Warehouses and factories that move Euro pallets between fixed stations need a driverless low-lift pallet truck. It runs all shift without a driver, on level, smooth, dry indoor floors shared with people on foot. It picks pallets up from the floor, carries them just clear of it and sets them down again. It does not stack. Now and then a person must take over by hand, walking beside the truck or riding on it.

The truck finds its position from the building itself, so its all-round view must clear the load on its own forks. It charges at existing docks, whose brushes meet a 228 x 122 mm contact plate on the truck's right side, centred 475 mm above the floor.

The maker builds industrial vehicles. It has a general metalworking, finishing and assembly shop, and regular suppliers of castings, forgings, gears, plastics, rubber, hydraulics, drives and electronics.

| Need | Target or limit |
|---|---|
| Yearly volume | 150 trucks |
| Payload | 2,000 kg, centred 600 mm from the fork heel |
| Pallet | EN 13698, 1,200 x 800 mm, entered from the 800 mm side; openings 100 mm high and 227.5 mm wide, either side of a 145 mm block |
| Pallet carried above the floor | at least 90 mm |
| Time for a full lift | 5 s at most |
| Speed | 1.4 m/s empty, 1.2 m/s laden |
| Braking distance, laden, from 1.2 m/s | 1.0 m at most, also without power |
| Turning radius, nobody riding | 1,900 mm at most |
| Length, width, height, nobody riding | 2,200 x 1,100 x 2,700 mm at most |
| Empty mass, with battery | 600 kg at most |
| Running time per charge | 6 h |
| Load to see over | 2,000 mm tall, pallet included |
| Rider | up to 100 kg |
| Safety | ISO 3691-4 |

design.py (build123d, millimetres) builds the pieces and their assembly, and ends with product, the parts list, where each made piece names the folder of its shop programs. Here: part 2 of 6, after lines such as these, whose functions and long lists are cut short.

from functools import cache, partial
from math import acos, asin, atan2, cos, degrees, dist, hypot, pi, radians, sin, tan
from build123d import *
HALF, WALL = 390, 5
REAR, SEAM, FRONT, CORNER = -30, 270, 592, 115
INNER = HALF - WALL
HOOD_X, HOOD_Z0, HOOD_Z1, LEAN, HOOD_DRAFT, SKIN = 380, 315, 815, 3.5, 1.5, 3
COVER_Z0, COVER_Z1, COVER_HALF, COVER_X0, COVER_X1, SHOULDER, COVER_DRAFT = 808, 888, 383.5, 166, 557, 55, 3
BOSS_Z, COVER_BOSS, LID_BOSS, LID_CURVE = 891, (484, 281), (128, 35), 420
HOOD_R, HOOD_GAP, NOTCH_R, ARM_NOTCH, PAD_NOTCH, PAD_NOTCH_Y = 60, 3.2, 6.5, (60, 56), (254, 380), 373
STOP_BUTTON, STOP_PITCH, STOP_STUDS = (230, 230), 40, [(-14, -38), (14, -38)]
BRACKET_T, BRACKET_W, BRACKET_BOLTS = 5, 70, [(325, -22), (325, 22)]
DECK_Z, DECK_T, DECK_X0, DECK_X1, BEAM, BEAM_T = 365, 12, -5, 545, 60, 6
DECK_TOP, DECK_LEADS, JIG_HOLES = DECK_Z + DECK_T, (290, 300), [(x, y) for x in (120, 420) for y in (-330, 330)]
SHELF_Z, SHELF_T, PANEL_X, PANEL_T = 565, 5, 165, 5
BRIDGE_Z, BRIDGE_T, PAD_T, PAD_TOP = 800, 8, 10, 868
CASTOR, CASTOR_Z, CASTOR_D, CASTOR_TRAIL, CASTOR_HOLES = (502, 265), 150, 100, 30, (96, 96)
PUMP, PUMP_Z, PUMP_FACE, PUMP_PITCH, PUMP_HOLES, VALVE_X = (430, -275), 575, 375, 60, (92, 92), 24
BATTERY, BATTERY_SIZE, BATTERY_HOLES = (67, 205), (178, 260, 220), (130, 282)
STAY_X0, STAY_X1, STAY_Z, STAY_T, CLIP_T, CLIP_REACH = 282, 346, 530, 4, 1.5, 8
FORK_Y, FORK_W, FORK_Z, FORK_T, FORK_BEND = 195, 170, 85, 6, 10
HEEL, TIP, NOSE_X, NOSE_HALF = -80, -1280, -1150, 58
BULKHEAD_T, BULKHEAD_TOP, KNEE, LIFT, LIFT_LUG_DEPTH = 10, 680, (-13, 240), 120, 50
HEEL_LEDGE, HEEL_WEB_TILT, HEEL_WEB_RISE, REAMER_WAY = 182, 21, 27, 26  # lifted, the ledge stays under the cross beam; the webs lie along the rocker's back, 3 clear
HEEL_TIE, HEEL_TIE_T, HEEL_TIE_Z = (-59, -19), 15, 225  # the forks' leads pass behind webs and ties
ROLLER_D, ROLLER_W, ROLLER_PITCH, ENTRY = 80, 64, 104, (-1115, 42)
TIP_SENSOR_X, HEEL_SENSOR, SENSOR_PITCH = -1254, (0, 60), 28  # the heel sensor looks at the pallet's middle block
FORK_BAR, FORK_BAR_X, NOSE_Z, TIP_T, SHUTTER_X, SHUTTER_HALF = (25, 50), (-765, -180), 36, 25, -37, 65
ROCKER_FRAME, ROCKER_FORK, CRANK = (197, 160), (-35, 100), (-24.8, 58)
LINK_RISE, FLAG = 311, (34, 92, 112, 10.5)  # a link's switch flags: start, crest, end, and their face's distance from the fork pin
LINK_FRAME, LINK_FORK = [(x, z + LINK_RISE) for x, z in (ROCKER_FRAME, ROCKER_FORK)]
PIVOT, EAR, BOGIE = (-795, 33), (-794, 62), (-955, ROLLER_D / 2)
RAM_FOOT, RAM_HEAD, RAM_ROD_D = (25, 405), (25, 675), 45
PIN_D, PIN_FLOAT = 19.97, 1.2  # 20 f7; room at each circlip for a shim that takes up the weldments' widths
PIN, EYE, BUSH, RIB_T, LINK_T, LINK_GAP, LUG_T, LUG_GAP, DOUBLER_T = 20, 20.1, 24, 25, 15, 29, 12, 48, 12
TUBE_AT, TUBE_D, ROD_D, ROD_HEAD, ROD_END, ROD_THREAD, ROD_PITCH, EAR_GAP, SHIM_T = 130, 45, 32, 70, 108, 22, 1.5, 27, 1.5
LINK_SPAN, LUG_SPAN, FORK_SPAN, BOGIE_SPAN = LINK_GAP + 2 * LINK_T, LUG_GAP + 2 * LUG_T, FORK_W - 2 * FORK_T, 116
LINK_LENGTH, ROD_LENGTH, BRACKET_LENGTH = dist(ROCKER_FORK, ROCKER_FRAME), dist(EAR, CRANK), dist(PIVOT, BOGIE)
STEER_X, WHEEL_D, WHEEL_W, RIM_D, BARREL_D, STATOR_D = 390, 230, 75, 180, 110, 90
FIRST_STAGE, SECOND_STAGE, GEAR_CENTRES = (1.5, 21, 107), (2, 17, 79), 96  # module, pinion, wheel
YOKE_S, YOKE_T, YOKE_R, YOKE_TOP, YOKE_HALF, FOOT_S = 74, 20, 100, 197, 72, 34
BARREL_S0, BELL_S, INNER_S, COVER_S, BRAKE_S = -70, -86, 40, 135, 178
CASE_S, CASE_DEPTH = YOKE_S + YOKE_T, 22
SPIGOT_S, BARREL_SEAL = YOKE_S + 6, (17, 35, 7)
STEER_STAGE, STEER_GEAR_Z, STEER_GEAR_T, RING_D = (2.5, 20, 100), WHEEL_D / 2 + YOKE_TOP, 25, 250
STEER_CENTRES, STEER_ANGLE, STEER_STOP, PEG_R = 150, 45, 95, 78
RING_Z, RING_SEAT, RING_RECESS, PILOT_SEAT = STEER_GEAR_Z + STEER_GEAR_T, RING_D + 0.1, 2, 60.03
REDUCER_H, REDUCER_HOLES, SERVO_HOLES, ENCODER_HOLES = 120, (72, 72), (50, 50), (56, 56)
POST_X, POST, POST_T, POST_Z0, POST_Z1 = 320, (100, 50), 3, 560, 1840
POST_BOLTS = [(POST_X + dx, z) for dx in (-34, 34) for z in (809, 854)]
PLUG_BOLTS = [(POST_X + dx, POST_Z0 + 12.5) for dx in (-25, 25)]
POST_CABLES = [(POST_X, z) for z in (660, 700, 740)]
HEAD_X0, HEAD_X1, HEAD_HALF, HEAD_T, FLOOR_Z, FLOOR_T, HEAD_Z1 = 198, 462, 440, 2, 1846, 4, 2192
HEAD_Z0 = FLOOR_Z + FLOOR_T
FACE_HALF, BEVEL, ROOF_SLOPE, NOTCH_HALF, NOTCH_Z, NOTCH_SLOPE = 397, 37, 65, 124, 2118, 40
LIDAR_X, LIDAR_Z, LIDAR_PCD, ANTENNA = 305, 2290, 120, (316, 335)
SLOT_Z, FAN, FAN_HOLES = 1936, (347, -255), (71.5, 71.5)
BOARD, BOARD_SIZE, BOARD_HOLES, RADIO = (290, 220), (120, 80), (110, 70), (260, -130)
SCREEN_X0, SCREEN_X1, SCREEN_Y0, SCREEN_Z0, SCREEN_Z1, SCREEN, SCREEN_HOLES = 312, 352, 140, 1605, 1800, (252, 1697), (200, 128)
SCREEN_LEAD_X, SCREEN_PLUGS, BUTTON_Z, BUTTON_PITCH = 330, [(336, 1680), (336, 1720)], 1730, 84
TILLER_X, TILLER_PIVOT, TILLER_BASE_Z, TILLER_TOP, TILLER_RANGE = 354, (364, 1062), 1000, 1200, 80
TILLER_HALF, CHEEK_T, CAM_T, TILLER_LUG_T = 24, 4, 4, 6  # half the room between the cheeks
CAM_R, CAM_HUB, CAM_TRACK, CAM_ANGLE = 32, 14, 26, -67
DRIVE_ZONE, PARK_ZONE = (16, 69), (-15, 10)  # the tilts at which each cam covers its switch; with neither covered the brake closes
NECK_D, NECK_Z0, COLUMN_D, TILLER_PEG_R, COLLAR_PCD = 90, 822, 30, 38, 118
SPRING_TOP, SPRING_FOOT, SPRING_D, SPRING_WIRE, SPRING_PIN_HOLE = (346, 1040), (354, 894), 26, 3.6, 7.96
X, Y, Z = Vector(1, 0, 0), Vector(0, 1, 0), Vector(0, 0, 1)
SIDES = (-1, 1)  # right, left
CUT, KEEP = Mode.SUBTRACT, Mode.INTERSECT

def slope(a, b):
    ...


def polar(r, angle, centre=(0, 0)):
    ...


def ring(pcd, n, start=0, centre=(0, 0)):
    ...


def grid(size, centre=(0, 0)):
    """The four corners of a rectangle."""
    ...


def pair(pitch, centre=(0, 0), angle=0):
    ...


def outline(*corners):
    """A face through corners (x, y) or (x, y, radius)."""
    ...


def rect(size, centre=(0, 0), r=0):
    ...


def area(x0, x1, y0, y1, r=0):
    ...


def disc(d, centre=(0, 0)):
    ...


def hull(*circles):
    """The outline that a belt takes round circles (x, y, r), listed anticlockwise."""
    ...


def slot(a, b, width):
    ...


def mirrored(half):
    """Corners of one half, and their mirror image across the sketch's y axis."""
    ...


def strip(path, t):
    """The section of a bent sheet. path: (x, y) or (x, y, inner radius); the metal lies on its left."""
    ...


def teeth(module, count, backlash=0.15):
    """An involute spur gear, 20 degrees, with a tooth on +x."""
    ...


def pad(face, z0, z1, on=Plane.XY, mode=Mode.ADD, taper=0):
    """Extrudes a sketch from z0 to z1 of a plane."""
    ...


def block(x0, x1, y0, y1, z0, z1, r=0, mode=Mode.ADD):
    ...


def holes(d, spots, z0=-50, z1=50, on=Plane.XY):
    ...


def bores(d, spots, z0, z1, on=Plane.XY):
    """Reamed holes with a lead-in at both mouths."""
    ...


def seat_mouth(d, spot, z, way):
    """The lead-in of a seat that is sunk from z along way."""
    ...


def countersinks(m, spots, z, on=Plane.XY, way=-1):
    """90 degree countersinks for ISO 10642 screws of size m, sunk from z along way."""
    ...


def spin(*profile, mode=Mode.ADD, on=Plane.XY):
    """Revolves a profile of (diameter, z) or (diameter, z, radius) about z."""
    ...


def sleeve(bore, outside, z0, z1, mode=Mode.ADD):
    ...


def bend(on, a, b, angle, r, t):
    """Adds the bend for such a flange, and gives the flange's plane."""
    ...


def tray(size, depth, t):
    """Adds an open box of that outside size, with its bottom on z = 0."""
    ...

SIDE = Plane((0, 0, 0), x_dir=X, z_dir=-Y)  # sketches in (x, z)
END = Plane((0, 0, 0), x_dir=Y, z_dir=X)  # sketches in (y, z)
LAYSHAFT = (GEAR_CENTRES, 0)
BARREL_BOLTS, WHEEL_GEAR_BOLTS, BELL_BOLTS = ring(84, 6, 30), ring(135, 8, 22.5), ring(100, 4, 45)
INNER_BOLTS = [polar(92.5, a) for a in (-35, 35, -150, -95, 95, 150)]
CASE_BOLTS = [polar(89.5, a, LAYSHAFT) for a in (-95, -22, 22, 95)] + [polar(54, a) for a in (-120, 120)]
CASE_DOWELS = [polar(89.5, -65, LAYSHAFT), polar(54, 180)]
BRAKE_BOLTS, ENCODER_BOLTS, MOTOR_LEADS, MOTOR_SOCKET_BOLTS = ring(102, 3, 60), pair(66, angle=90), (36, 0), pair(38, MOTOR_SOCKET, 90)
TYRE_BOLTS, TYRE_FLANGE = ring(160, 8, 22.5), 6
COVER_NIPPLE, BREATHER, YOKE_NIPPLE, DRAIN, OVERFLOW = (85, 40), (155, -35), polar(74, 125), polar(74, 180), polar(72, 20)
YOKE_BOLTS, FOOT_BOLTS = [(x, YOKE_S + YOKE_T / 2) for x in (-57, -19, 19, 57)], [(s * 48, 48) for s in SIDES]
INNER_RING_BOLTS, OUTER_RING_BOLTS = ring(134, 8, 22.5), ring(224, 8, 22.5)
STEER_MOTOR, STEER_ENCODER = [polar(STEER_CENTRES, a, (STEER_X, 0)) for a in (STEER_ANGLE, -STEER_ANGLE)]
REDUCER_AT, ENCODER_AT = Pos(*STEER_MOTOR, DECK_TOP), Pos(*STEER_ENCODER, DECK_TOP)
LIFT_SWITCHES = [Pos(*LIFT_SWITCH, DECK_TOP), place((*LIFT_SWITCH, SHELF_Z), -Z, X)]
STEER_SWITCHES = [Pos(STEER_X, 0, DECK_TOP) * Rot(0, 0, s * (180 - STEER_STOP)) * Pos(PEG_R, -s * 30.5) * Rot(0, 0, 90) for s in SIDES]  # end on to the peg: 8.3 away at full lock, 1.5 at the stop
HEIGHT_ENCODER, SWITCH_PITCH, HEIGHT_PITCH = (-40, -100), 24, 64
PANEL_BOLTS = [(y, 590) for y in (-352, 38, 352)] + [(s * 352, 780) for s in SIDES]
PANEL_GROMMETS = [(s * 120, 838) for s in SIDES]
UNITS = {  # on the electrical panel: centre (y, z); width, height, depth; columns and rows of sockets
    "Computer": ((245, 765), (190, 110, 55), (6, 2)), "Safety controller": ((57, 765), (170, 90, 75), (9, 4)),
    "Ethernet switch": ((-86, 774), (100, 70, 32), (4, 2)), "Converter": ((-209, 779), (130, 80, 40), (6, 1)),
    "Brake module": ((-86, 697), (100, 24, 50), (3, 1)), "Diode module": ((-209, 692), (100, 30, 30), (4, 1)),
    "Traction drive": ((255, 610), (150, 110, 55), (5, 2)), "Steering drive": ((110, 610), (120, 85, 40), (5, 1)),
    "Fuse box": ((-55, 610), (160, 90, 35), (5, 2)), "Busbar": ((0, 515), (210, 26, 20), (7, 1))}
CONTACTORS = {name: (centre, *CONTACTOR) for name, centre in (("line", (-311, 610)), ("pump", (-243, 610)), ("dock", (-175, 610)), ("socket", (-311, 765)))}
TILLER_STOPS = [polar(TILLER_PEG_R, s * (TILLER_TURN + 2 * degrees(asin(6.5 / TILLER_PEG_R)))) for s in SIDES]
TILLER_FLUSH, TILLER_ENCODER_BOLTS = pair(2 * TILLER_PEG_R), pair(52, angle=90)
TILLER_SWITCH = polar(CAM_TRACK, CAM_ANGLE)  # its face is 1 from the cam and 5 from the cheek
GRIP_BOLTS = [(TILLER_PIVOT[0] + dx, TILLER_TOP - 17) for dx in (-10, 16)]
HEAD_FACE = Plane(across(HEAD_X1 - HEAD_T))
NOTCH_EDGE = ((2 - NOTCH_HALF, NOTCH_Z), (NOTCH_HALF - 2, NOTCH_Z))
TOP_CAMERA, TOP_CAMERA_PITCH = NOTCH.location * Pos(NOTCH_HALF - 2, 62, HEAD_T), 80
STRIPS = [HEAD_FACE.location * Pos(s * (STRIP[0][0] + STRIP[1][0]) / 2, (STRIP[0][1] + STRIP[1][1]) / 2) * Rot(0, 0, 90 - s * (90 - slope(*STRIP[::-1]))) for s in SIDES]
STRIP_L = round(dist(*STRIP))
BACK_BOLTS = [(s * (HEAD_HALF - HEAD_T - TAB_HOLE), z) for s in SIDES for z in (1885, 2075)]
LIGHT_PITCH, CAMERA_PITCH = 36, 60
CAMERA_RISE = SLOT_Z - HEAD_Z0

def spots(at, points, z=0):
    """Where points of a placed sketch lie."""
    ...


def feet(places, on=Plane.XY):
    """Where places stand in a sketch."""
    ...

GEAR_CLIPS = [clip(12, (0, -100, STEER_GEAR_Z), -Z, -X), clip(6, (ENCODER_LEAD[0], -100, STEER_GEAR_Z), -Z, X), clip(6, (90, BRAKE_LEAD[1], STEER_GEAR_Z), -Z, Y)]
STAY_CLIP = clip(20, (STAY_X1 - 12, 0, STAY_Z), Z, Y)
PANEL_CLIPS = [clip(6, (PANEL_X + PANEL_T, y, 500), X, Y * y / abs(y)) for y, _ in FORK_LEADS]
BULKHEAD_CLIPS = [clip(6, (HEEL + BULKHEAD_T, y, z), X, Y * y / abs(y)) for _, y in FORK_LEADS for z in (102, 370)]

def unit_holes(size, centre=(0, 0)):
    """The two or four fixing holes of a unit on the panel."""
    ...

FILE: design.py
def make_head_face():
    with BuildPart() as p:
        pad(area(-FACE_HALF, FACE_HALF, HEAD_Z0, HEAD_Z1), 0, HEAD_T, HEAD_FACE)
        pad(area(-NOTCH_HALF, NOTCH_HALF, NOTCH_Z, HEAD_Z1), 0, HEAD_T, HEAD_FACE, CUT)
        pad(area(0, 2 * NOTCH_HALF - 4, 0, 93), 0, HEAD_T, bend(HEAD_FACE, *NOTCH_EDGE, -NOTCH_SLOPE, HEAD_T, HEAD_T))
        for s in SIDES:
            ends = [(s * FACE_HALF, z) for z in (HEAD_Z1 - 2, HEAD_Z0)[::s]]
            bevel = bend(HEAD_FACE, *ends, -BEVEL, HEAD_T, HEAD_T)
            pad(outline(*[(abs(z - ends[0][1]), v) for z, v in ((HEAD_Z0, 0), (HEAD_Z1 - 2, 0), (HEAD_Z1 - 92, 50.5), (HEAD_Z0, 50.5))]), 0, HEAD_T, bevel)
            for k in range(7):  # vents
                pad(slot((s * (322 - 2 * k), 1944 - 8 * k), (s * 378, 1944 - 8 * k), 3.5), 0, HEAD_T, HEAD_FACE, CUT)
        for s, at in zip(SIDES, STRIPS):  # blade-shaped windows
            end, half = STRIP_L / 2, s * 11
            pad(outline((-end, half, 2), (12 - end, -half, 2), (end - 48, -half, 20), (end, s * 5, 2), (end, half, 2)), 0, HEAD_T, at, CUT)
            holes(4, pair(STRIP_L + 22), -1, 3, at)
        pad(rect((136, 26), (0, SLOT_Z), 10), 0, HEAD_T, HEAD_FACE, CUT)
        holes(5.5, pair(TOP_CAMERA_PITCH), -3, 1, TOP_CAMERA)
        holes(14, [(0, 0)], -3, 1, TOP_CAMERA)
    return p.part


def make_notch_cheek():
    with BuildPart() as p:
        pad(outline((HEAD_X1 - HEAD_T, NOTCH_Z + 1), (HEAD_X1 - HEAD_T, HEAD_Z1 - HEAD_T), (HEAD_X1 - 66, HEAD_Z1 - HEAD_T), (HEAD_X1 - 6, NOTCH_Z + 1)), 0, HEAD_T)
    return p.part


def make_head_back():
    with BuildPart() as p:
        pad(outline(*mirrored([(HEAD_HALF, FLOOR_Z, 2), (HEAD_HALF, HEAD_Z1 - 89, 4), (FACE_HALF + 1.5, HEAD_Z1, 4)])), 0, HEAD_T)
        holes(5.5, BACK_BOLTS)
    return p.part


def make_lidar_stem():
    with BuildPart() as p:
        sleeve(74, 80, 0, LIDAR_Z - 6 - HEAD_Z1)
    return p.part


def make_lidar_seat():
    with BuildPart() as p:
        pad(disc(LIDAR_PCD + 18), 0, 6)
        holes(40, [(0, 0)])
        holes(5, ring(LIDAR_PCD, 3, 60))
    return p.part


SCREEN_BOX = (HALF - SCREEN_Y0, SCREEN_Z1 - SCREEN_Z0)
SCREEN_AT = (SCREEN_Y0 + SCREEN_BOX[0] / 2 - SCREEN[0], SCREEN[1] - SCREEN_Z0 - SCREEN_BOX[1] / 2)


def make_screen_housing():
    with BuildPart() as p:
        tray(SCREEN_BOX, SCREEN_X1 - SCREEN_X0, 2)
        pad(rect((186, 116), SCREEN_AT, 4), 0, 2, mode=CUT)
        holes(5.4, grid(SCREEN_HOLES, SCREEN_AT), -1, 3)
        holes(14, [(SCREEN_AT[1], SCREEN_X1 - SCREEN_LEAD_X)], -200, 0, END)
        holes(10, [(z - (SCREEN_Z0 + SCREEN_Z1) / 2, SCREEN_X1 - x) for x, z in SCREEN_PLUGS], 0, 200, END)
    return p.part


def make_screen_back():
    with BuildPart() as p:
        pad(rect(SCREEN_BOX, r=4), 0, 2)
    return p.part


def make_camera_bracket():
    with BuildPart() as p:
        pad(strip([(-36, 0), (0, 0, 3), (0, CAMERA_RISE + 14)], 3), -40, 40, SIDE)
        holes(4.5, pair(40, (-24, 0), 90), -1, 4)
        holes(4.5, pair(CAMERA_PITCH, (0, CAMERA_RISE)), -4, 1, END)
        holes(14, [(0, CAMERA_RISE)], -4, 1, END)
    return p.part


# ======== Tiller

def make_tiller_collar():
    with BuildPart() as p:
        spin((NECK_D + 2, 0), (138, 0), (138, 3), (108, 49, 4), (NECK_D + 2, 49))
        holes(5, ring(COLLAR_PCD, 3), 0, 16)
    return p.part


def make_tiller_gusset():  # under the base's nose, on which the lowered arm lands
    with BuildPart() as p:
        pad(outline((0, 0), (0, -28), (4, -28), (32, -6), (32, 0)), 0, LUG_T)
    return p.part


def make_tiller_column():
    with BuildPart() as p:
        d = COLUMN_D - 0.05
        spin((18, 703), (d - 2, 703), (d, 704), (d, 741.2), (28.6, 741.2), (28.6, 742.8), (d, 742.8), (d, NECK_Z0), (NECK_D - 2, NECK_Z0), (NECK_D, NECK_Z0 + 1),
             (NECK_D, TILLER_BASE_Z), (64, TILLER_BASE_Z), (64, 845), (18, 845))
        holes(8, [(TILLER_PEG_R, 0)], NECK_Z0, NECK_Z0 + 14)
        holes(SPRING_PIN_HOLE, [(SPRING_FOOT[0] - TILLER_X, SPRING_FOOT[1])], on=SIDE)
    return p.part


def make_tiller_housing():
    with BuildPart() as p:
        z = BRIDGE_Z
        spin((35, 745), (59, 745), (60, 745.5), (60, z), (99, z), (100, z + 0.5), (100, z + 9.5), (99, z + 10), (50, z + 10), (50, NECK_Z0 - 2), (35, NECK_Z0 - 2), (34, NECK_Z0 - 2.5), (34, 745.5))
        holes(9, TILLER_STOPS + TILLER_FLUSH, z, z + 10)
        countersinks(8, TILLER_FLUSH, z + 10)
        holes(4, TILLER_ENCODER_BOLTS, 745, 755)
    return p.part


def make_tiller_base():
    with BuildPart() as p:
        pad(hull((0, 0, NECK_D / 2 + 1), (70, -22, 10), (70, 22, 10)), 0, 8)
        pad(area(-28, 28, -15, 15, 6), 0, 8, mode=CUT)
    return p.part


def make_tiller_lug():
    with BuildPart() as p:
        foot = TILLER_BASE_Z + 8 - TILLER_PIVOT[1]
        pad(outline((-13, foot), (30, foot), (13, 13, 12), (-13, 13, 12)), 0, TILLER_LUG_T)
        bores(12, [(0, 0)], 0, TILLER_LUG_T)
        holes(8, [TILLER_SWITCH])
    return p.part


def make_tiller_cheek():
    with BuildPart() as p:
        foot, top = TILLER_BASE_Z + 8 - TILLER_PIVOT[1], TILLER_TOP - TILLER_PIVOT[1]
        stop = lambda z: ((-foot + z * cos(radians(TILLER_RANGE))) / sin(radians(TILLER_RANGE)), z)  # lands on the base when the arm is down
        pad(outline((-28, foot), (-2, foot), (24, foot + 10, 8), (30, -16, 10), stop(28), stop(55), (34, top), (-28, top)), 0, CHEEK_T)
        local = lambda q: (q[0] - TILLER_PIVOT[0], q[1] - TILLER_PIVOT[1])
        holes(12, [(0, 0)])
        holes(SPRING_PIN_HOLE, [local(SPRING_TOP)])
        holes(6.6, map(local, GRIP_BOLTS))
    return p.part


def tiller_cam(zone):
    start, end = (CAM_ANGLE + tilt for tilt in zone)
    pad(outline((0, 0), polar(2 * CAM_R, start), polar(2 * CAM_R, end)), 0, CAM_T)
    pad(disc(2 * CAM_R), 0, CAM_T, mode=KEEP)
    pad(disc(2 * CAM_HUB), 0, CAM_T)
    pad(slot((0, 0), (0, 45), 16), 0, CAM_T)  # welded to the cheek along this tail, clear of bore and track
    holes(12, [(0, 0)])


def make_drive_cam():  # inside the right cheek
    with BuildPart() as p:
        tiller_cam(DRIVE_ZONE)
    return p.part


def make_park_cam():  # inside the left cheek
    with BuildPart() as p:
        tiller_cam(PARK_ZONE)
    return p.part


def make_tiller_front():
    with BuildPart() as p:
        pad(strip([(61, 38), (62, 55, 3), (32, TILLER_TOP - TILLER_PIVOT[1] - 1)], 3), -TILLER_HALF, TILLER_HALF, SIDE)
    return p.part


def make_tiller_back():
    with BuildPart() as p:
        pad(area(-TILLER_HALF, TILLER_HALF, -8, TILLER_TOP - TILLER_PIVOT[1]), 0, 3)
    return p.part


def make_tiller_spring():
    with BuildPart() as p:
        sleeve(SPRING_D - 2 * SPRING_WIRE, SPRING_D, 0, SPRING_LENGTH)
    return p.part


# ======== Drive frame

def make_deck():
    with BuildPart() as p:
        y0, y1 = HEIGHT_ENCODER[1] - 45, HEIGHT_ENCODER[1] + 45
        half = [(DECK_X0, INNER), (HOOD_X - 3, INNER), (HOOD_X + 5, INNER - 5), (DECK_X1, INNER - 5, 100)]
        pad(outline(*half, *[(c[0], -c[1], *c[2:]) for c in reversed(half)], (DECK_X0, y0, 6), (-60, y0, 6), (-60, y1, 6), (DECK_X0, y1, 6)), 0, DECK_T)
        axis = (STEER_X, 0)
        holes(112, [axis])
        stop = 180 - STEER_STOP - degrees(asin(9 / PEG_R))  # the peg's way ends here
        pad(disc(2 * PEG_R + 24, axis) - outline(axis, polar(200, -stop, axis), (600, 0), polar(200, stop, axis)), 0, DECK_T, mode=CUT)
        holes(11, spots(Pos(*axis), OUTER_RING_BOLTS))
        holes(6.6, JIG_HOLES)
        holes(RING_SEAT, [axis], 0, RING_RECESS)  # locates the slewing ring
        seat_mouth(RING_SEAT, axis, 0, 1)
        holes(PILOT_SEAT, [STEER_MOTOR, STEER_ENCODER])
        holes(6, spots(REDUCER_AT, grid(REDUCER_HOLES)))
        holes(5, spots(ENCODER_AT, grid(ENCODER_HOLES)) + pair(HEIGHT_PITCH, HEIGHT_ENCODER, 90))
        holes(4, [c for at in (*STEER_SWITCHES, LIFT_SWITCHES[0]) for c in spots(at, pair(SWITCH_PITCH))])
        for s in SIDES:
            pad(area(174.5, 240.5, s * FORK_Y - 12.75, s * FORK_Y + 12.75), 0, DECK_T, mode=CUT)  # frame rib
            holes(44, [(DECK_LEADS[0], s * DECK_LEADS[1])])
    return p.part


def make_frame_rib():
    with BuildPart() as p:
        (x, z0), (_, z1), r = ROCKER_FRAME, LINK_FRAME, 22
        pad(outline((x - r, z0 - r, r), (232, z0 - r, r), (262, 312, 30), (520, 340), (520, DECK_Z), (240, DECK_Z), (240, DECK_TOP), (x + r + 2, z1 + r, r), (x - r, z1 + r, r),
                    (x - r, DECK_Z), (RAM_FOOT[0] + BEAM / 2, DECK_Z), (RAM_FOOT[0] + BEAM / 2, DECK_Z - BEAM), (x - r, 275, 30)), 0, RIB_T)
        bores(BUSH, [ROCKER_FRAME, LINK_FRAME], 0, RIB_T)
    return p.part


def make_cross_beam():
    with BuildPart() as p:
        pad(rect((BEAM, BEAM), r=2 * BEAM_T), -INNER, INNER)
        pad(rect((BEAM - 2 * BEAM_T,) * 2, r=BEAM_T), -INNER, INNER, mode=CUT)
        holes(8, [(-300, 0), (300, 0)], 0, 50, Plane((0, 0, 0), x_dir=Z, z_dir=-Y))  # vents
    return p.part


def make_ram_lug():
    with BuildPart() as p:
        foot = DECK_TOP - RAM_FOOT[1]
        pad(outline((-30, foot), (30, foot), (22, 23, 21), (-22, 23, 21)), 0, LUG_T)
        bores(PIN, [(0, 0)], 0, LUG_T)
    return p.part


def make_post_pad():
    with BuildPart() as p:
        pad(area(SEAM - 12, HOOD_X - HOOD_GAP, POST_Z0 - 6, PAD_TOP, 4), 0, PAD_T)
        holes(8, POST_BOLTS)
        holes(9, PLUG_BOLTS)
        holes(25, POST_CABLES)
    return p.part


def make_battery_shelf():
    with BuildPart() as p:
        pad(strip([(REAR + 3, SHELF_Z), (PANEL_X, SHELF_Z, SHELF_T), (PANEL_X, SHELF_Z + 45)], SHELF_T), -INNER, INNER, SIDE)
        pad(area(-60, 72, -46, 46, 10), SHELF_Z, SHELF_Z + SHELF_T, mode=CUT)  # cylinder
        for s in SIDES:
            holes(5, grid(BATTERY_HOLES, (BATTERY[0], s * BATTERY[1])), SHELF_Z, SHELF_Z + SHELF_T)
        holes(4, spots(LIFT_SWITCHES[1], pair(SWITCH_PITCH)), SHELF_Z, SHELF_Z + SHELF_T)
        holes(5, PANEL_BOLTS[:3], PANEL_X - SHELF_T, PANEL_X, END)
    return p.part


def make_tiller_bridge():
    with BuildPart() as p:
        (x, y), half = COVER_BOSS, INNER - PAD_T
        ear = [(TILLER_X - 60, half), (HOOD_X - 4, half), (x + 20, y + 18, 14), (x + 20, y - 18, 14), (TILLER_X + 60, y - 90, 40)]
        pad(outline(*ear, *[(c[0], -c[1], *c[2:]) for c in reversed(ear)]), -BRIDGE_T, 0)
        holes(60.4, [(TILLER_X, 0)])
        holes(8, spots(Pos(TILLER_X, 0), TILLER_STOPS + TILLER_FLUSH))
        holes(6, [c for s in SIDES for c in spots(Pos(0, s * STOP_BUTTON[1]), BRACKET_BOLTS)])
    return p.part


def stay(foot):
    height = BOSS_Z - SKIN - foot
    pad(disc(20), 0, height)
    holes(8, [(0, 0)], height - 18, height)


def make_cover_stay():
    with BuildPart() as p:
        stay(BRIDGE_Z)
    return p.part


def make_lid_stay():
    with BuildPart() as p:
        stay(SHELF_Z + SHELF_T)
    return p.part


def make_castor_post():
    with BuildPart() as p:
        pad(rect((70, 70), r=8), CASTOR_Z + 10, DECK_Z)
        pad(rect((62, 62), r=4), CASTOR_Z + 10, DECK_Z, mode=CUT)
    return p.part


def make_castor_pad():
    with BuildPart() as p:
        pad(rect((126, 126), r=20), 0, 10)
        holes(8, grid(CASTOR_HOLES))
        holes(20, [(0, 0)])  # vent
    return p.part


def make_pump_bracket():
    with BuildPart() as p:
        pad(strip([(PUMP_FACE, PUMP[1] - 50), (PUMP_FACE, PUMP[1] + 85, 8), (PUMP_FACE - 70, PUMP[1] + 85)], 6), DECK_TOP, PUMP_Z + 25)
        holes(11, pair(PUMP_PITCH, (PUMP[1], PUMP_Z)), PUMP_FACE - 8, PUMP_FACE, END)
    return p.part


def make_cable_stay():
    with BuildPart() as p:
        pad(strip([(STAY_X0, DECK_TOP), (STAY_X0, STAY_Z - STAY_T, STAY_T), (STAY_X1, STAY_Z - STAY_T)], STAY_T), -27, 27, SIDE)
        holes(5, feet([STAY_CLIP]), STAY_Z - STAY_T, STAY_Z)
    return p.part


def make_electrical_panel():
    with BuildPart() as p:
        pad(outline(*mirrored([(160, 480, 8), (160, 520, 8), (368, 520, 12), (368, 858, 12)])), 0, PANEL_T)
        holes(5.5, PANEL_BOLTS)
        holes(24, PANEL_GROMMETS)
        holes(5, PANEL_SCREWS + feet(PANEL_CLIPS, END))
    return p.part


PANEL_SCREWS = [c for centre, size, _ in (UNITS | CONTACTORS).values() for c in unit_holes(size, centre)]


def make_light_board():
    with BuildPart() as p:
        pad(rect(BOARD_SIZE, r=2), 0, 1.6)
        holes(3.2, grid(BOARD_HOLES))
    return p.part


# ======== Fork frame and lift linkage

def make_bulkhead():
    with BuildPart() as p:
        inside, outside = FORK_Y - FORK_W / 2, FORK_Y + FORK_W / 2
        pad(outline(*mirrored([(inside, 30, 4), (inside, FORK_Z, FORK_BEND + FORK_T), (outside, FORK_Z), (outside, BULKHEAD_TOP, 50)])), 0, BULKHEAD_T)
        holes(18, [HEEL_SENSOR])
        holes(5, feet(BULKHEAD_CLIPS, END))
    return p.part


def make_fork_rib():
    with BuildPart() as p:
        (x, z0), (_, z1), r, back = ROCKER_FORK, LINK_FORK, 22, HEEL + BULKHEAD_T
        eye = [(back, 165), (back + 9, 158, 8), (x - r - 2, z0 - r - 2, r), (x + r - 6, z0 - r - 2, r)]  # stands free of the fork's top: the heel webs carry it
        ledge = [(50, 150, 10), (40, HEEL_LEDGE, 6), (x + r, HEEL_LEDGE - 5, 25)]
        pad(outline(*eye, *ledge, (x + r, z1 + r, r), (x - 8, z1 + r, 6), (back + 20, BULKHEAD_TOP - 15), (back, BULKHEAD_TOP - 15)), 0, RIB_T)
        bores(BUSH, [ROCKER_FORK, LINK_FORK], 0, RIB_T)
    return p.part


def make_heel_web():  # takes the rocker's pull from the fork rib to a doubler's knee
    with BuildPart() as p:
        rib, knee = RIB_T / 2, FORK_SPAN / 2 - DOUBLER_T
        pad(outline((-6, rib), (88, rib), (70, knee), (-6, knee)), -RIB_T / 2, RIB_T / 2)
    return p.part


def make_heel_tie():  # keeps the fork rib from turning on its webs
    with BuildPart() as p:
        block(*HEEL_TIE, RIB_T / 2, FORK_SPAN / 2 - DOUBLER_T, -HEEL_TIE_T / 2, HEEL_TIE_T / 2)
    return p.part


def make_lift_lug():
    with BuildPart() as p:
        (x, z), r, back = RAM_HEAD, 24, HEEL + BULKHEAD_T
        throat = [(back + LIFT_LUG_DEPTH, z - 20, 50), (x + r, z - 20, 18)]  # deepest under the eye, and clear of the cylinder's gland
        pad(outline((back, 90), (back + 20, 90), *throat, (x + r, z + r, r), (x - 28, z + r, 20), (x - 50, BULKHEAD_TOP, 15), (back, BULKHEAD_TOP)), 0, LUG_T)
        bores(PIN, [RAM_HEAD], 0, LUG_T)
    return p.part


def make_shutter():  # rides on the lift lugs, and keeps hands out of their slot in the rear wall
    with BuildPart() as p:
        pad(outline(*mirrored([(SHUTTER_HALF, BULKHEAD_TOP, 4), (SHUTTER_HALF, COVER_Z0 + 4, 15)])), 0, 3)
    return p.part


def make_fork_doubler():
    with BuildPart() as p:
        back, top = HEEL + BULKHEAD_T, 66
        knee = [(20, 30, 30), (38, 150, 20), (26, HEEL_LEDGE, 6), (KNEE[0], HEEL_LEDGE - 5, 25), (*KNEE, 6), (back, KNEE[1]), (back, top, 3)]  # carries heel web and tie
        pad(outline((-1060, 33, 4), (-880, 14, 100), (-700, 14, 100), (-420, 30, 200), *knee, (-1060, top, 4)), 0, DOUBLER_T)
        bores(BUSH, [PIVOT], 0, DOUBLER_T)
        holes(REAMER_WAY, [ROCKER_FORK])  # drill, reamer, bush and pin reach the fork rib through this
        holes(PIN + 2, [CRANK])  # for the crank's pin
    return p.part


TUBE = polar(TUBE_AT, slope(ROCKER_FORK, ROCKER_FRAME), ROCKER_FORK)


def make_rocker_plate():
    with BuildPart() as p:
        pad(hull((*ROCKER_FORK, 24), (*CRANK, 21), (*ROCKER_FRAME, 22), (*TUBE, 38)), 0, LINK_T)
        bores(PIN, [ROCKER_FORK, CRANK, ROCKER_FRAME], 0, LINK_T)
        holes(TUBE_D + 0.4, [TUBE])
    return p.part


def make_torque_tube():
    with BuildPart() as p:
        sleeve(TUBE_D - 10, TUBE_D, -FORK_Y - LINK_SPAN / 2, FORK_Y + LINK_SPAN / 2)
    return p.part


def make_link_plate():
    with BuildPart() as p:
        (start, crest, end, reach), tilt = FLAG, radians(slope(LINK_FORK, LINK_FRAME))
        flag = [*[(u, (reach + u * sin(tilt)) / cos(tilt), radius) for u, radius in ((start, 0), (crest, 4))], (end, 19, 0)]
        pad(slot((0, 0), (LINK_LENGTH, 0), 40), 0, LINK_T)
        pad(outline(*flag, *[(u, -w, radius) for u, w, radius in reversed(flag)]), 0, LINK_T)
        bores(PIN, [(0, 0), (LINK_LENGTH, 0)], 0, LINK_T)
        holes(16.4, [(LINK_LENGTH / 2, 0)])
    return p.part


def make_link_tie():
    with BuildPart() as p:
        pad(disc(16), -LINK_SPAN / 2, LINK_SPAN / 2)
    return p.part


def make_pin(span):
    """A pivot pin that slides into its lugs, with a DIN 471 groove on each side of span."""
    d, a = PIN_D, span / 2 + PIN_FLOAT
    half = [(d, a), (19, a), (19, a + 1.3), (d, a + 1.3), (d, a + 3.5), (d - 1.6, a + 4.3), (0, a + 4.3)]
    with BuildPart() as p:
        spin(*half, *[(c[0], -c[1]) for c in reversed(half)])
    return p.part


def make_link_pin():
    return make_pin(LINK_SPAN)


def make_eye_pin():
    return make_pin(LUG_SPAN)


def make_bracket_shaft():
    return make_pin(FORK_SPAN)


def make_bogie_pin():
    return make_pin(BOGIE_SPAN)


def rod_head():
    """The eye at an end of the rod, which runs along x."""
    half = RIB_T / 2
    pad(disc(32), -half, half)
    pad(outline((0, -8), (42, -8, 20), (58, -15, 10), (ROD_HEAD, -15), (ROD_HEAD, 15), (0, 15)), -half, half)  # the neck clears the bracket's shaft
    bores(BUSH, [(0, 0)], -half, half)


def make_push_rod():  # in one piece with its rear head
    with BuildPart() as p:
        rod_head()
        pad(disc(ROD_D), ROD_HEAD, ROD_LENGTH - ROD_END, END)
        holes(ROD_THREAD, [(0, 0)], ROD_LENGTH - ROD_END - 42, ROD_LENGTH - ROD_END, END)
    return p.part


def make_rod_screw():  # in one piece with the front head; half a turn sets the rod by 0.75
    m, relief = ROD_THREAD, ROD_THREAD - 2
    with BuildPart() as p:
        rod_head()
        spin((0, 0), (24, 0), (24, 16), (relief, 16), (relief, 20), (m, 20), (m, 68.5), (m - 3, 70), (0, 70), on=END.offset(ROD_HEAD))  # M22 x 1.5
    return p.part


BRACKET_TILT, BOSS_HALF = slope(BOGIE, PIVOT), FORK_SPAN / 2 - DOUBLER_T - 1.5

BRACKET_EAR = polar(dist(PIVOT, EAR), slope(PIVOT, EAR) - BRACKET_TILT)
WEB_BACK, WEB_FRONT, WEB_BOTTOM, WEB_TOP = -62, -22, -17, 25  # the cross web carries the rod's thrust from the ears out to the shaft's ends


def bracket_casting():
    """Sketched in the side view about the pivot, with the bogie's pivot on -x; z runs across."""
    far, span = -BRACKET_LENGTH, BOGIE_SPAN / 2
    with BuildPart() as p:
        for s in SIDES:
            pad(outline((0, -20), (0, 16), (-12, 16, 5), (-18, 30, 8), (-50, 30, 100), (far - 17, 17, 16), (far - 17, -17, 16), (-50, -20, 100)), *sorted((s * (span - 16), s * span)))
        pad(outline((WEB_BACK, WEB_BOTTOM, 5), (-2, WEB_BOTTOM, 5), (-20, WEB_TOP, 5), (WEB_BACK, WEB_TOP, 5)), 16 - span, span - 16)  # slants away from the eye pin's circlips
        fillet([e for e in p.edges(Select.LAST) if abs(abs(e.center().Z) - span + 16) < 0.01], 2.5)
        pad(area(WEB_FRONT, 10, -EAR_GAP / 2, EAR_GAP / 2, 6), -WEB_TOP - 1, WEB_TOP + 1, SIDE, CUT)  # room for the rod's head
        for s in SIDES:
            pad(outline((-18, -20, 17), (18, -20, 17), (18, 16, 16), (-18, 16, 16)), *sorted((s * EAR_GAP / 2, s * BOSS_HALF)))
            pad(hull((0, 0, 16), (*BRACKET_EAR, 16), (-48, WEB_TOP - 12, 11.5)), *sorted((s * EAR_GAP / 2, s * LUG_SPAN / 2)))
        fillet([e for e in p.edges() if abs(abs(e.center().Z) - LUG_SPAN / 2) < 0.01 and e.center().Y < WEB_TOP + 0.1 and e.center().X < -13], 2.5)  # the ears' roots
    return p.part


def make_wheel_bracket():
    with BuildPart() as p:
        add(bracket_casting())
        bores(PIN, [(0, 0)], -BOSS_HALF, BOSS_HALF)
        bores(PIN, [BRACKET_EAR], -LUG_SPAN / 2, LUG_SPAN / 2)
        bores(PIN, [(-BRACKET_LENGTH, 0)], -BOGIE_SPAN / 2, BOGIE_SPAN / 2)
    return p.part


def make_bogie_plate():
    with BuildPart() as p:
        pad(hull((-ROLLER_PITCH / 2, 0, 17), (0, 0, 21), (ROLLER_PITCH / 2, 0, 17), (0, 0, 21)), 0, 8)
        bores(PIN - 0.03, pair(ROLLER_PITCH), 0, 8)
        bores(BUSH, [(0, 0)], 0, 8)
    return p.part


def make_roller_axle():
    d, w = PIN + 0.01, ROLLER_W / 2
    half = [(25, w - 14), (d, w - 14), (d, w + 8.5), (d - 2, w + 9.5), (0, w + 9.5)]
    with BuildPart() as p:
        spin(*half, *[(c[0], -c[1]) for c in reversed(half)])
    return p.part


def make_entry_roller():
    with BuildPart() as p:
        w = FORK_SPAN / 2 - 1
        spin((14.5, -w), (38, -w), (40, 1 - w), (40, w - 1), (38, w), (14.5, w))
    return p.part


def make_entry_axle():
    with BuildPart() as p:
        w = FORK_SPAN / 2
        pad(disc(14), -w, w)
        holes(6, [(0, 0)], -w, 14 - w)
        holes(6, [(0, 0)], w - 14, w)
    return p.part


# ======== Lift cylinder, along z from its foot pin

RAM_LENGTH, RAM_PORT, PORT_X, RAM_SEAM, RAM_FLOOR, RAM_MOUTH = dist(RAM_FOOT, RAM_HEAD), 22, 20, 42, 54, 228
RAM_BORE, PISTON_T, GUIDE_GROOVE, SEAL_GROOVE, FLOW_VALVE_L = 50, 30, 3, 10.8, 48
GLAND_NOSE, WIPER_Z, GLAND_TOP = RAM_FLOOR + PISTON_T + LIFT, RAM_MOUTH + 5, RAM_MOUTH + 10
BORE_END = RAM_MOUTH - 33  # the piston's long crown meets the gland while the seal is still 6 short of the honed bore's end


def make_cylinder_base():
    with BuildPart() as p:
        seam = [(65, RAM_SEAM - 4), (57, RAM_SEAM), (49.9, RAM_SEAM)]  # half of a V groove
        spin((0, -22), (44, -22), (46, -21), (46, 34), (63, 34), (65, 35), *seam, (49.9, RAM_FLOOR - 1), (48, RAM_FLOOR), (0, RAM_FLOOR))
        holes(EYE, [(0, 0)], on=SIDE)
        holes(8, [(0, 0)], RAM_PORT - 5, RAM_FLOOR)
        holes(22, [(0, RAM_PORT)], PORT_X, 40, END)  # spot face and G1/4 port
        holes(13.16, [(0, RAM_PORT)], PORT_X - 13, PORT_X, END)
        holes(8, [(0, RAM_PORT)], 0, PORT_X - 13, END)
    return p.part


def make_cylinder_tube():
    with BuildPart() as p:
        z = RAM_MOUTH
        spin((RAM_BORE, RAM_SEAM), (57, RAM_SEAM), (65, RAM_SEAM + 4), (65, z), (57, z), (56, z - 1), (56, z - 10), (54, z - 10), (54, z - 26), (54.6, z - 26), (54.6, z - 30), (51, z - 30), (RAM_BORE, BORE_END))  # M54 x 2
        holes(3, [(0, z - 28)], 0, 40, END)  # the rod side breathes here
    return p.part


def make_gland():  # guides and stops the rod; the room under it is vented and carries no pressure
    with BuildPart() as p:
        bore, z = RAM_ROD_D + 0.08, RAM_MOUTH
        spin((bore, GLAND_NOSE), (51, GLAND_NOSE), (54, GLAND_NOSE + 1.5), (54, z - 13), (51, z - 13), (51, z - 9), (55.9, z - 9), (55.9, z),
             (69, z), (70, z + 0.5), (70, GLAND_TOP - 1), (68, GLAND_TOP), (53, GLAND_TOP), (53, WIPER_Z), (bore, WIPER_Z))
        for way in (0, 180):
            holes(5, [(0, (z + GLAND_TOP) / 2)], 31, 36, Rot(0, 0, way) * END.location)  # for a hook spanner
    return p.part


def make_piston_rod():
    with BuildPart() as p:
        z = RAM_FLOOR + PISTON_T
        spin((0, RAM_FLOOR + 1), (28, RAM_FLOOR + 1), (30, RAM_FLOOR + 2), (30, z - 4), (27.6, z - 4), (27.6, z), (40, z), (40, z + 3), (RAM_ROD_D - 3, z + 3),  # M30 x 1.5
             (RAM_ROD_D, z + 7), (RAM_ROD_D, RAM_LENGTH + 17), (RAM_ROD_D - 3, RAM_LENGTH + 21), (0, RAM_LENGTH + 21))
        holes(EYE, [(0, RAM_LENGTH)], on=SIDE)
    return p.part


def make_piston():
    with BuildPart() as p:
        d = RAM_BORE - 0.4
        grooves = [c for z, floor in ((GUIDE_GROOVE, 46.9), (SEAL_GROOVE, 42)) for c in ((d, z), (floor, z), (floor, z + 4.2), (d, z + 4.2))]
        spin((30, 1), (44, 1), (44, 0), (d - 1, 0), (d, 0.5), *grooves, (d, PISTON_T - 0.5), (d - 1, PISTON_T),
             (32, PISTON_T), (31, PISTON_T - 0.8), (31, PISTON_T - 3.5), (30, PISTON_T - 3.5))
    return p.part


# ======== Drive unit
# Both gear rooms run in NLGI 0 gear grease, 250 g together, and both covers are set on the yoke with anaerobic flange sealant.

GEAR_S, GEAR_W, WHEEL_GEAR_S, WHEEL_GEAR_W = CASE_S + 3, 16, 50, 22
WHEEL_BEARINGS, MOTOR_BEARINGS, LAY_BEARINGS = (-28, 14), (BELL_S + 4, 58), (CASE_S - 14, CASE_S + CASE_DEPTH)
MOTOR_SEAT, LAY_SEAT, HUB_SEAT = 39.99, 46.99, 139.98  # K7 for the 6203, 6204 and NUP204 bearings, M7 for the 61822
STATOR_SEAT, TYRE_SEAT = STATOR_D + 0.06, RIM_D - 0.05  # gap for retaining compound; a slip fit for the tyre's H7 bore
MOTOR_KEYS, LAY_KEY, MOTOR_CLIPS = (GEAR_S + 2, COVER_S + 5), CASE_S + 1, (GEAR_S + 18, COVER_S + 22)


def make_yoke():
    with BuildPart() as p:
        pad(outline((-YOKE_R, -YOKE_R, YOKE_R), (150, -YOKE_R, 30), (YOKE_TOP, -YOKE_HALF), (YOKE_TOP, YOKE_HALF), (150, YOKE_R, 30), (-YOKE_R, YOKE_R, YOKE_R)), 0, YOKE_T)
        holes(60, [(0, 0)])
        holes(41, [LAYSHAFT])
        holes(LAY_SEAT, [LAYSHAFT], YOKE_T - 14, YOKE_T)
        seat_mouth(LAY_SEAT, LAYSHAFT, YOKE_T, -1)
        holes(9, BARREL_BOLTS)
        holes(15, BARREL_BOLTS, YOKE_T - 8.5, YOKE_T)
        holes(6.6, INNER_BOLTS)
        holes(11, INNER_BOLTS[:2], YOKE_T - 7, YOKE_T)
        holes(6, CASE_BOLTS)
        holes(5.98, CASE_DOWELS, YOKE_T - 13, YOKE_T)
        holes(10, [YOKE_NIPPLE, DRAIN])
        holes(8, [OVERFLOW])
        holes(12, [(x, YOKE_T / 2) for x, _ in YOKE_BOLTS], YOKE_TOP - 26, YOKE_TOP, END)
    return p.part


def make_yoke_foot():  # butt-welded to the yoke right through, for a second row of screws
    with BuildPart() as p:
        pad(outline(*mirrored([(YOKE_HALF, YOKE_S), (YOKE_HALF, FOOT_S, 10)])), -YOKE_T, 0)
        holes(12, FOOT_BOLTS)
    return p.part


def inner_cover_plan():
    return hull((0, 0, YOKE_R), (*LAYSHAFT, 32))


def make_inner_cover():
    with BuildPart() as p:
        t = YOKE_S - INNER_S
        pad(inner_cover_plan(), 0, t)
        holes(166, [(0, 0)])
        holes(170, [(0, 0)], 0, 8)
        seat_mouth(170, (0, 0), 0, 1)
        holes(44, [LAYSHAFT], 9, t)
        holes(6, INNER_BOLTS, t - 19, t)
    return p.part


def gear_case_plan():
    """Outside and inside."""
    return hull((0, 0, 62), (*LAYSHAFT, 97)), hull((0, 0, 30), (*LAYSHAFT, 83))


def make_gear_cover():
    with BuildPart() as p:
        t = COVER_S - CASE_S
        outside, inside = gear_case_plan()
        pad(outside, 0, t)
        pad(inside, 0, CASE_DEPTH, mode=CUT)
        holes(LAY_SEAT, [LAYSHAFT], 0, CASE_DEPTH + 14)
        holes(36, [LAYSHAFT], 0, CASE_DEPTH + 15)
        holes(26, [(0, 0)], 0, CASE_DEPTH + 9)
        seat_mouth(LAY_SEAT, LAYSHAFT, CASE_DEPTH, 1)
        seat_mouth(26, (0, 0), CASE_DEPTH, 1)
        holes(17, [(0, 0)])
        holes(6.6, CASE_BOLTS)
        holes(11, CASE_BOLTS, t - 7, t)
        holes(6.03, CASE_DOWELS, 0, 10)
        holes(5, BRAKE_BOLTS, t - 11, t)
        holes(10, [COVER_NIPPLE, BREATHER])
    return p.part


def make_motor_barrel():
    with BuildPart() as p:
        d, clip, seat = BARREL_D - 0.02, WHEEL_BEARINGS[0], WHEEL_BEARINGS[1] + 16  # g6: the standing inner rings slide on
        _, seal, depth = BARREL_SEAL  # DIN 3760, lip toward the gears: it keeps their grease out of the motor
        spin((STATOR_D + 1, BARREL_S0), (d - 2, BARREL_S0), (d, BARREL_S0 + 1), (d, clip - 2.65), (107.2, clip - 2.65), (107.2, clip), (d, clip), (d, seat), (117, seat), (117, YOKE_S), (59.97, YOKE_S),
             (59.97, SPIGOT_S - 1), (58, SPIGOT_S), (seal + 1, SPIGOT_S), (seal, SPIGOT_S - 1), (seal, SPIGOT_S - depth), (33, SPIGOT_S - depth),
             (33, MOTOR_BEARINGS[1] + 12), (MOTOR_SEAT, MOTOR_BEARINGS[1] + 12), (MOTOR_SEAT, 52), (42, 51), (84, 51), (84, 38), (STATOR_SEAT, 38), (STATOR_SEAT, BARREL_S0 + 0.5))
        holes(8, BARREL_BOLTS, YOKE_S - 15, YOKE_S)
        holes(5, BELL_BOLTS, BARREL_S0, BARREL_S0 + 11)
    return p.part


def make_end_bell():
    with BuildPart() as p:
        spin((33, BELL_S), (BARREL_D - 2, BELL_S), (BARREL_D, BELL_S + 1), (BARREL_D, BARREL_S0), (STATOR_SEAT - 0.04, BARREL_S0), (STATOR_SEAT - 0.04, BARREL_S0 + 3.5), (STATOR_D - 1, BARREL_S0 + 4),
             (41, BARREL_S0 + 4), (MOTOR_SEAT, BARREL_S0 + 3.5), (MOTOR_SEAT, MOTOR_BEARINGS[0] - 0.3), (33, MOTOR_BEARINGS[0] - 0.3))
        holes(5.5, BELL_BOLTS, -100, 0)
        holes(12, [MOTOR_LEADS], -100, 0)
        holes(4, ENCODER_BOLTS + MOTOR_SOCKET_BOLTS, BELL_S, BELL_S + 10)
    return p.part


def make_wheel_hub():
    with BuildPart() as p:
        w, d, clip, seat = WHEEL_W / 2, TYRE_SEAT, WHEEL_BEARINGS[0], WHEEL_BEARINGS[1] + 16
        spin((142, -w), (d - 2, -w), (d, 1 - w), (d, w), (150, w), (150, WHEEL_GEAR_S - 1), (148, WHEEL_GEAR_S), (123.96, WHEEL_GEAR_S), (123.96, WHEEL_GEAR_S + 2.5), (123, WHEEL_GEAR_S + 3),
             (119, WHEEL_GEAR_S + 3), (119, seat + 2), (128, seat + 2), (128, seat), (HUB_SEAT, seat), (HUB_SEAT, clip), (142.8, clip), (142.8, clip - 2.65), (HUB_SEAT, clip - 2.65), (HUB_SEAT, 1 - w))
        holes(6, WHEEL_GEAR_BOLTS, WHEEL_GEAR_S - 10, WHEEL_GEAR_S)
        holes(8, TYRE_BOLTS, -w, 17 - w)
    return p.part


def make_hub_spacer():
    with BuildPart() as p:
        sleeve(131, 139.8, WHEEL_BEARINGS[0] + 16, WHEEL_BEARINGS[1])
    return p.part


def make_barrel_spacer():
    with BuildPart() as p:
        sleeve(BARREL_D + 0.1, 117, WHEEL_BEARINGS[0] + 16, WHEEL_BEARINGS[1])
    return p.part


def keyed_bore(d, width, reach):
    holes(d, [(0, 0)], -200, 200)
    block(0, reach, -width / 2, width / 2, -200, 200, mode=CUT)  # DIN 6885 keyway


def make_motor_shaft():
    with BuildPart() as p:
        back, front = MOTOR_BEARINGS[0] + 12, MOTOR_BEARINGS[1]
        grooves = [c for z in MOTOR_CLIPS for c in ((14.98, z), (14.3, z), (14.3, z + 1.1), (14.98, z + 1.1))]
        spin((0, -113), (11, -113), (12, -112.5), (12, BELL_S + 2), (16, BELL_S + 2), (17.01, BELL_S + 2.5), (17.01, back), (22, back), (22, -56), (23, -56), (24.04, -55), (24.04, 38), (28, 38), (28, 42),
             (22, 42), (22, front), (17.01, front), (17.01, GEAR_S - 0.5), (16.5, GEAR_S), (14.98, GEAR_S), *grooves, (14.98, 160.5), (14, 161), (0, 161))
        for z in MOTOR_KEYS:
            add(Pos(4.5, 0, z) * make_key(5, 14), mode=CUT)
    return p.part


def make_motor_pinion():
    with BuildPart() as p:
        pad(teeth(*FIRST_STAGE[:2]), 0, GEAR_W + 2)
        keyed_bore(15, 5, 9.8)
    return p.part


def make_first_gear():
    with BuildPart() as p:
        pad(teeth(*FIRST_STAGE[::2]), 0, GEAR_W)
        spin((0, -3), (28, -3), (28, -2), (36, 0), (36, GEAR_W), (28, GEAR_W + 2), (28, GEAR_W + 3), (0, GEAR_W + 3))  # fills the room between the bearings' inner rings
        keyed_bore(20.03, 6, 12.8)
        holes(24, ring(92, 6, 30))
    return p.part


def make_layshaft():
    with BuildPart() as p:
        end = LAY_BEARINGS[1] + 14
        pad(teeth(*SECOND_STAGE[:2]), WHEEL_GEAR_S, YOKE_S - 1)
        spin((0, YOKE_S - 1), (26, YOKE_S - 1), (26, LAY_BEARINGS[0]), (20.01, LAY_BEARINGS[0]), (20.01, end - 0.5), (19, end), (0, end))
        add(Pos(6.5, 0, LAY_KEY) * make_key(6, 20), mode=CUT)
    return p.part


def make_wheel_gear():
    with BuildPart() as p:
        pad(teeth(*SECOND_STAGE[::2]), 0, WHEEL_GEAR_W)
        holes(124, [(0, 0)])
        holes(6.6, WHEEL_GEAR_BOLTS)
        countersinks(6, WHEEL_GEAR_BOLTS, WHEEL_GEAR_W)
    return p.part


def make_steering_gear():
    with BuildPart() as p:
        pad(teeth(*STEER_STAGE[::2]), 0, STEER_GEAR_T)
        spin((0, STEER_GEAR_T), (103.9, STEER_GEAR_T), (103.9, STEER_GEAR_T + 3), (102, STEER_GEAR_T + 4), (0, STEER_GEAR_T + 4))  # pilot of the slewing ring
        holes(80, [(0, 0)])
        holes(8, INNER_RING_BOLTS)
        holes(13.5, YOKE_BOLTS + FOOT_BOLTS)
        holes(20, YOKE_BOLTS + FOOT_BOLTS, STEER_GEAR_T - 13, STEER_GEAR_T)
        holes(5, feet(GEAR_CLIPS), 0, 11)
    return p.part


def make_steering_pinion():
    with BuildPart() as p:
        pad(teeth(*STEER_STAGE[:2]), 0, STEER_GEAR_T)
        keyed_bore(20.02, 6, 12.8)
    return p.part


def make_encoder_pinion():
    with BuildPart() as p:
        pad(teeth(*STEER_STAGE[:2]), 0, 16)
        pad(disc(30), 16, 34)
        holes(10.02, [(0, 0)])
        holes(5, [(0, 26)], 0, 16, END)
    return p.part


# ======== Bought parts

def tube_part(bore, outside, z0, z1):
    """Bushes, shims, spacers and seals."""
    with BuildPart() as p:
        sleeve(bore, outside, z0, z1)
    return p.part


def box_part(size, z0, z1, r=0, centres=((0, 0),)):
    """Lenses, panes and contact bars."""
    with BuildPart() as p:
        for c in centres:
            pad(rect(size, c, r), z0, z1)
    return p.part


def hexagon(flats):
    return outline(*ring(flats / cos(pi / 6), 6))


CAP_HEAD = {3: (5.5, 2.5), 4: (7, 3), 5: (8.5, 4), 6: (10, 5), 8: (13, 6), 10: (16, 8), 12: (18, 10)}  # head, key
BUTTON_HEAD = {3: (5.7, 1.65, 2), 4: (7.6, 2.2, 2.5), 5: (9.5, 2.75, 3), 6: (10.5, 3.3, 4), 8: (14, 4.4, 5)}  # head, height, key
NUTS = {"ISO4032 M4": (7, 3.2), "ISO4032 M8": (13, 6.8), "ISO4032 M10": (16, 8.4), "ISO4035 M10": (16, 5), "ISO8675 M22": (34, 11)}
PITCH = {3: 0.5, 4: 0.7, 5: 0.8, 6: 1, 8: 1.25, 10: 1.5, 12: 1.75, 20: 2.5}


@cache
def make_fastener(standard):
    kind, size = standard.split()
    m, length = [*map(int, size[1:].split("x")), 0][:2]
    shank = [(0, -length), (m - 1, -length), (m, 0.5 - length)]
    with BuildPart() as p:
        if kind == "ISO4762":
            spin(*shank, (m, 0), (CAP_HEAD[m][0], 0), (CAP_HEAD[m][0], 0.9 * m), (0.9 * CAP_HEAD[m][0], m), (0, m))
            pad(hexagon(CAP_HEAD[m][1]), 0.45 * m, m, mode=CUT)
        elif kind == "ISO7380":
            head, height, key = BUTTON_HEAD[m]
            spin(*shank, (m, 0), (head, 0), (head, 0.15 * height), (0.9 * head, 0.4 * height), (0.45 * head, height), (0, height))
            pad(hexagon(key), 0.4 * height, height, mode=CUT)
        elif kind == "ISO10642":
            spin(*shank, (m, -0.62 * m), (2.24 * m, 0), (0, 0))
            pad(hexagon(BUTTON_HEAD[m][2]), -0.44 * m, 0, mode=CUT)
        elif kind == "ISO4017":
            spin(*shank, (m, 0), (0, 0))
            pad(hexagon(1.6 * m), 0, 0.64 * m)
        elif kind == "ISO4026":
            spin(*shank, (m, 0), (0, 0))
            pad(hexagon(m / 2), -0.5 * m, 0, mode=CUT)
        elif kind == "STUD":
            pad(disc(m), 0, length)
        else:
            pad(hexagon(NUTS[standard][0]), 0, NUTS[standard][1])
            holes(m, [(0, 0)])
    return p.part


def make_dowel(d, length):
    with BuildPart() as p:
        spin((0, 0), (d - 1.2, 0), (d, 0.6), (d, length - 0.6), (d - 1.2, length), (0, length))
    return p.part


def make_circlip(bore, outside, t, taper=0):
    """A ring that narrows by taper from its back to its gap."""
    with BuildPart() as p:
        pad(disc(outside - taper, (taper / 2, 0)), 0, t)
        holes(bore, [(0, 0)])
        block(-outside, 0, -0.12 * bore, 0.12 * bore, 0, t, mode=CUT)
    return p.part


def make_key(width, length):  # DIN 6885 A, along z, standing on x = 0
    with BuildPart() as p:
        pad(slot((0, width / 2), (0, length - width / 2), width), 0, width, END)
    return p.part


def make_clevis_pin(span):  # with a DIN 471 groove
    with BuildPart() as p:
        spin((0, 3), (17, 3), (18, 2.5), (18, 0), (11.95, 0), (11.95, -span - 0.6), (11.5, -span - 0.6), (11.5, -span - 1.7), (11.95, -span - 1.7), (11.95, -span - 3.4), (11, -span - 4), (0, -span - 4))
    return p.part


def make_flanged_bush():
    with BuildPart() as p:
        spin((COLUMN_D, 2), (42, 2), (42, 0), (34.06, 0), (34.06, -20), (COLUMN_D, -20))
    return p.part


BEARINGS = {"6203": (17, 24.4, 40, 12), "6204": (20, 28.6, 47, 14), "NUP204": (20, 28.6, 47, 14), "61822": (110, 122, 140, 16)}  # bore, split, outside, width; the ball bearings are sealed, 2RS


def make_inner_ring(size):
    bore, split, _, w = BEARINGS[size]
    with BuildPart() as p:
        spin((bore + 1.2, 0), (split, 0), (split, w), (bore + 1.2, w), (bore, w - 0.6), (bore, 0.6))
    return p.part


def make_outer_ring(size):
    _, split, outside, w = BEARINGS[size]
    with BuildPart() as p:
        spin((split + 0.2, 0), (outside - 1.2, 0), (outside, 0.6), (outside, w - 0.6), (outside - 1.2, w), (split + 0.2, w))
    return p.part


def make_load_roller():
    with BuildPart() as p:
        w, seat = ROLLER_W / 2, 46.98  # 47 N7, for two 6204
        spin((seat, -w), (ROLLER_D, -w, 3), (ROLLER_D, w, 3), (seat, w), (seat, w - 14), (41, w - 14), (41, 14 - w), (seat, 14 - w))
    return p.part


def make_tyre():
    with BuildPart() as p:
        w = WHEEL_W / 2
        spin((144, -w), (144, -w - TYRE_FLANGE), (RIM_D + 10, -w - TYRE_FLANGE), (RIM_D + 10, -w), (WHEEL_D, 3 - w, 6), (WHEEL_D, w - 3, 6), (RIM_D + 10, w), (RIM_D, w), (RIM_D, -w))
        holes(9, TYRE_BOLTS)
    return p.part
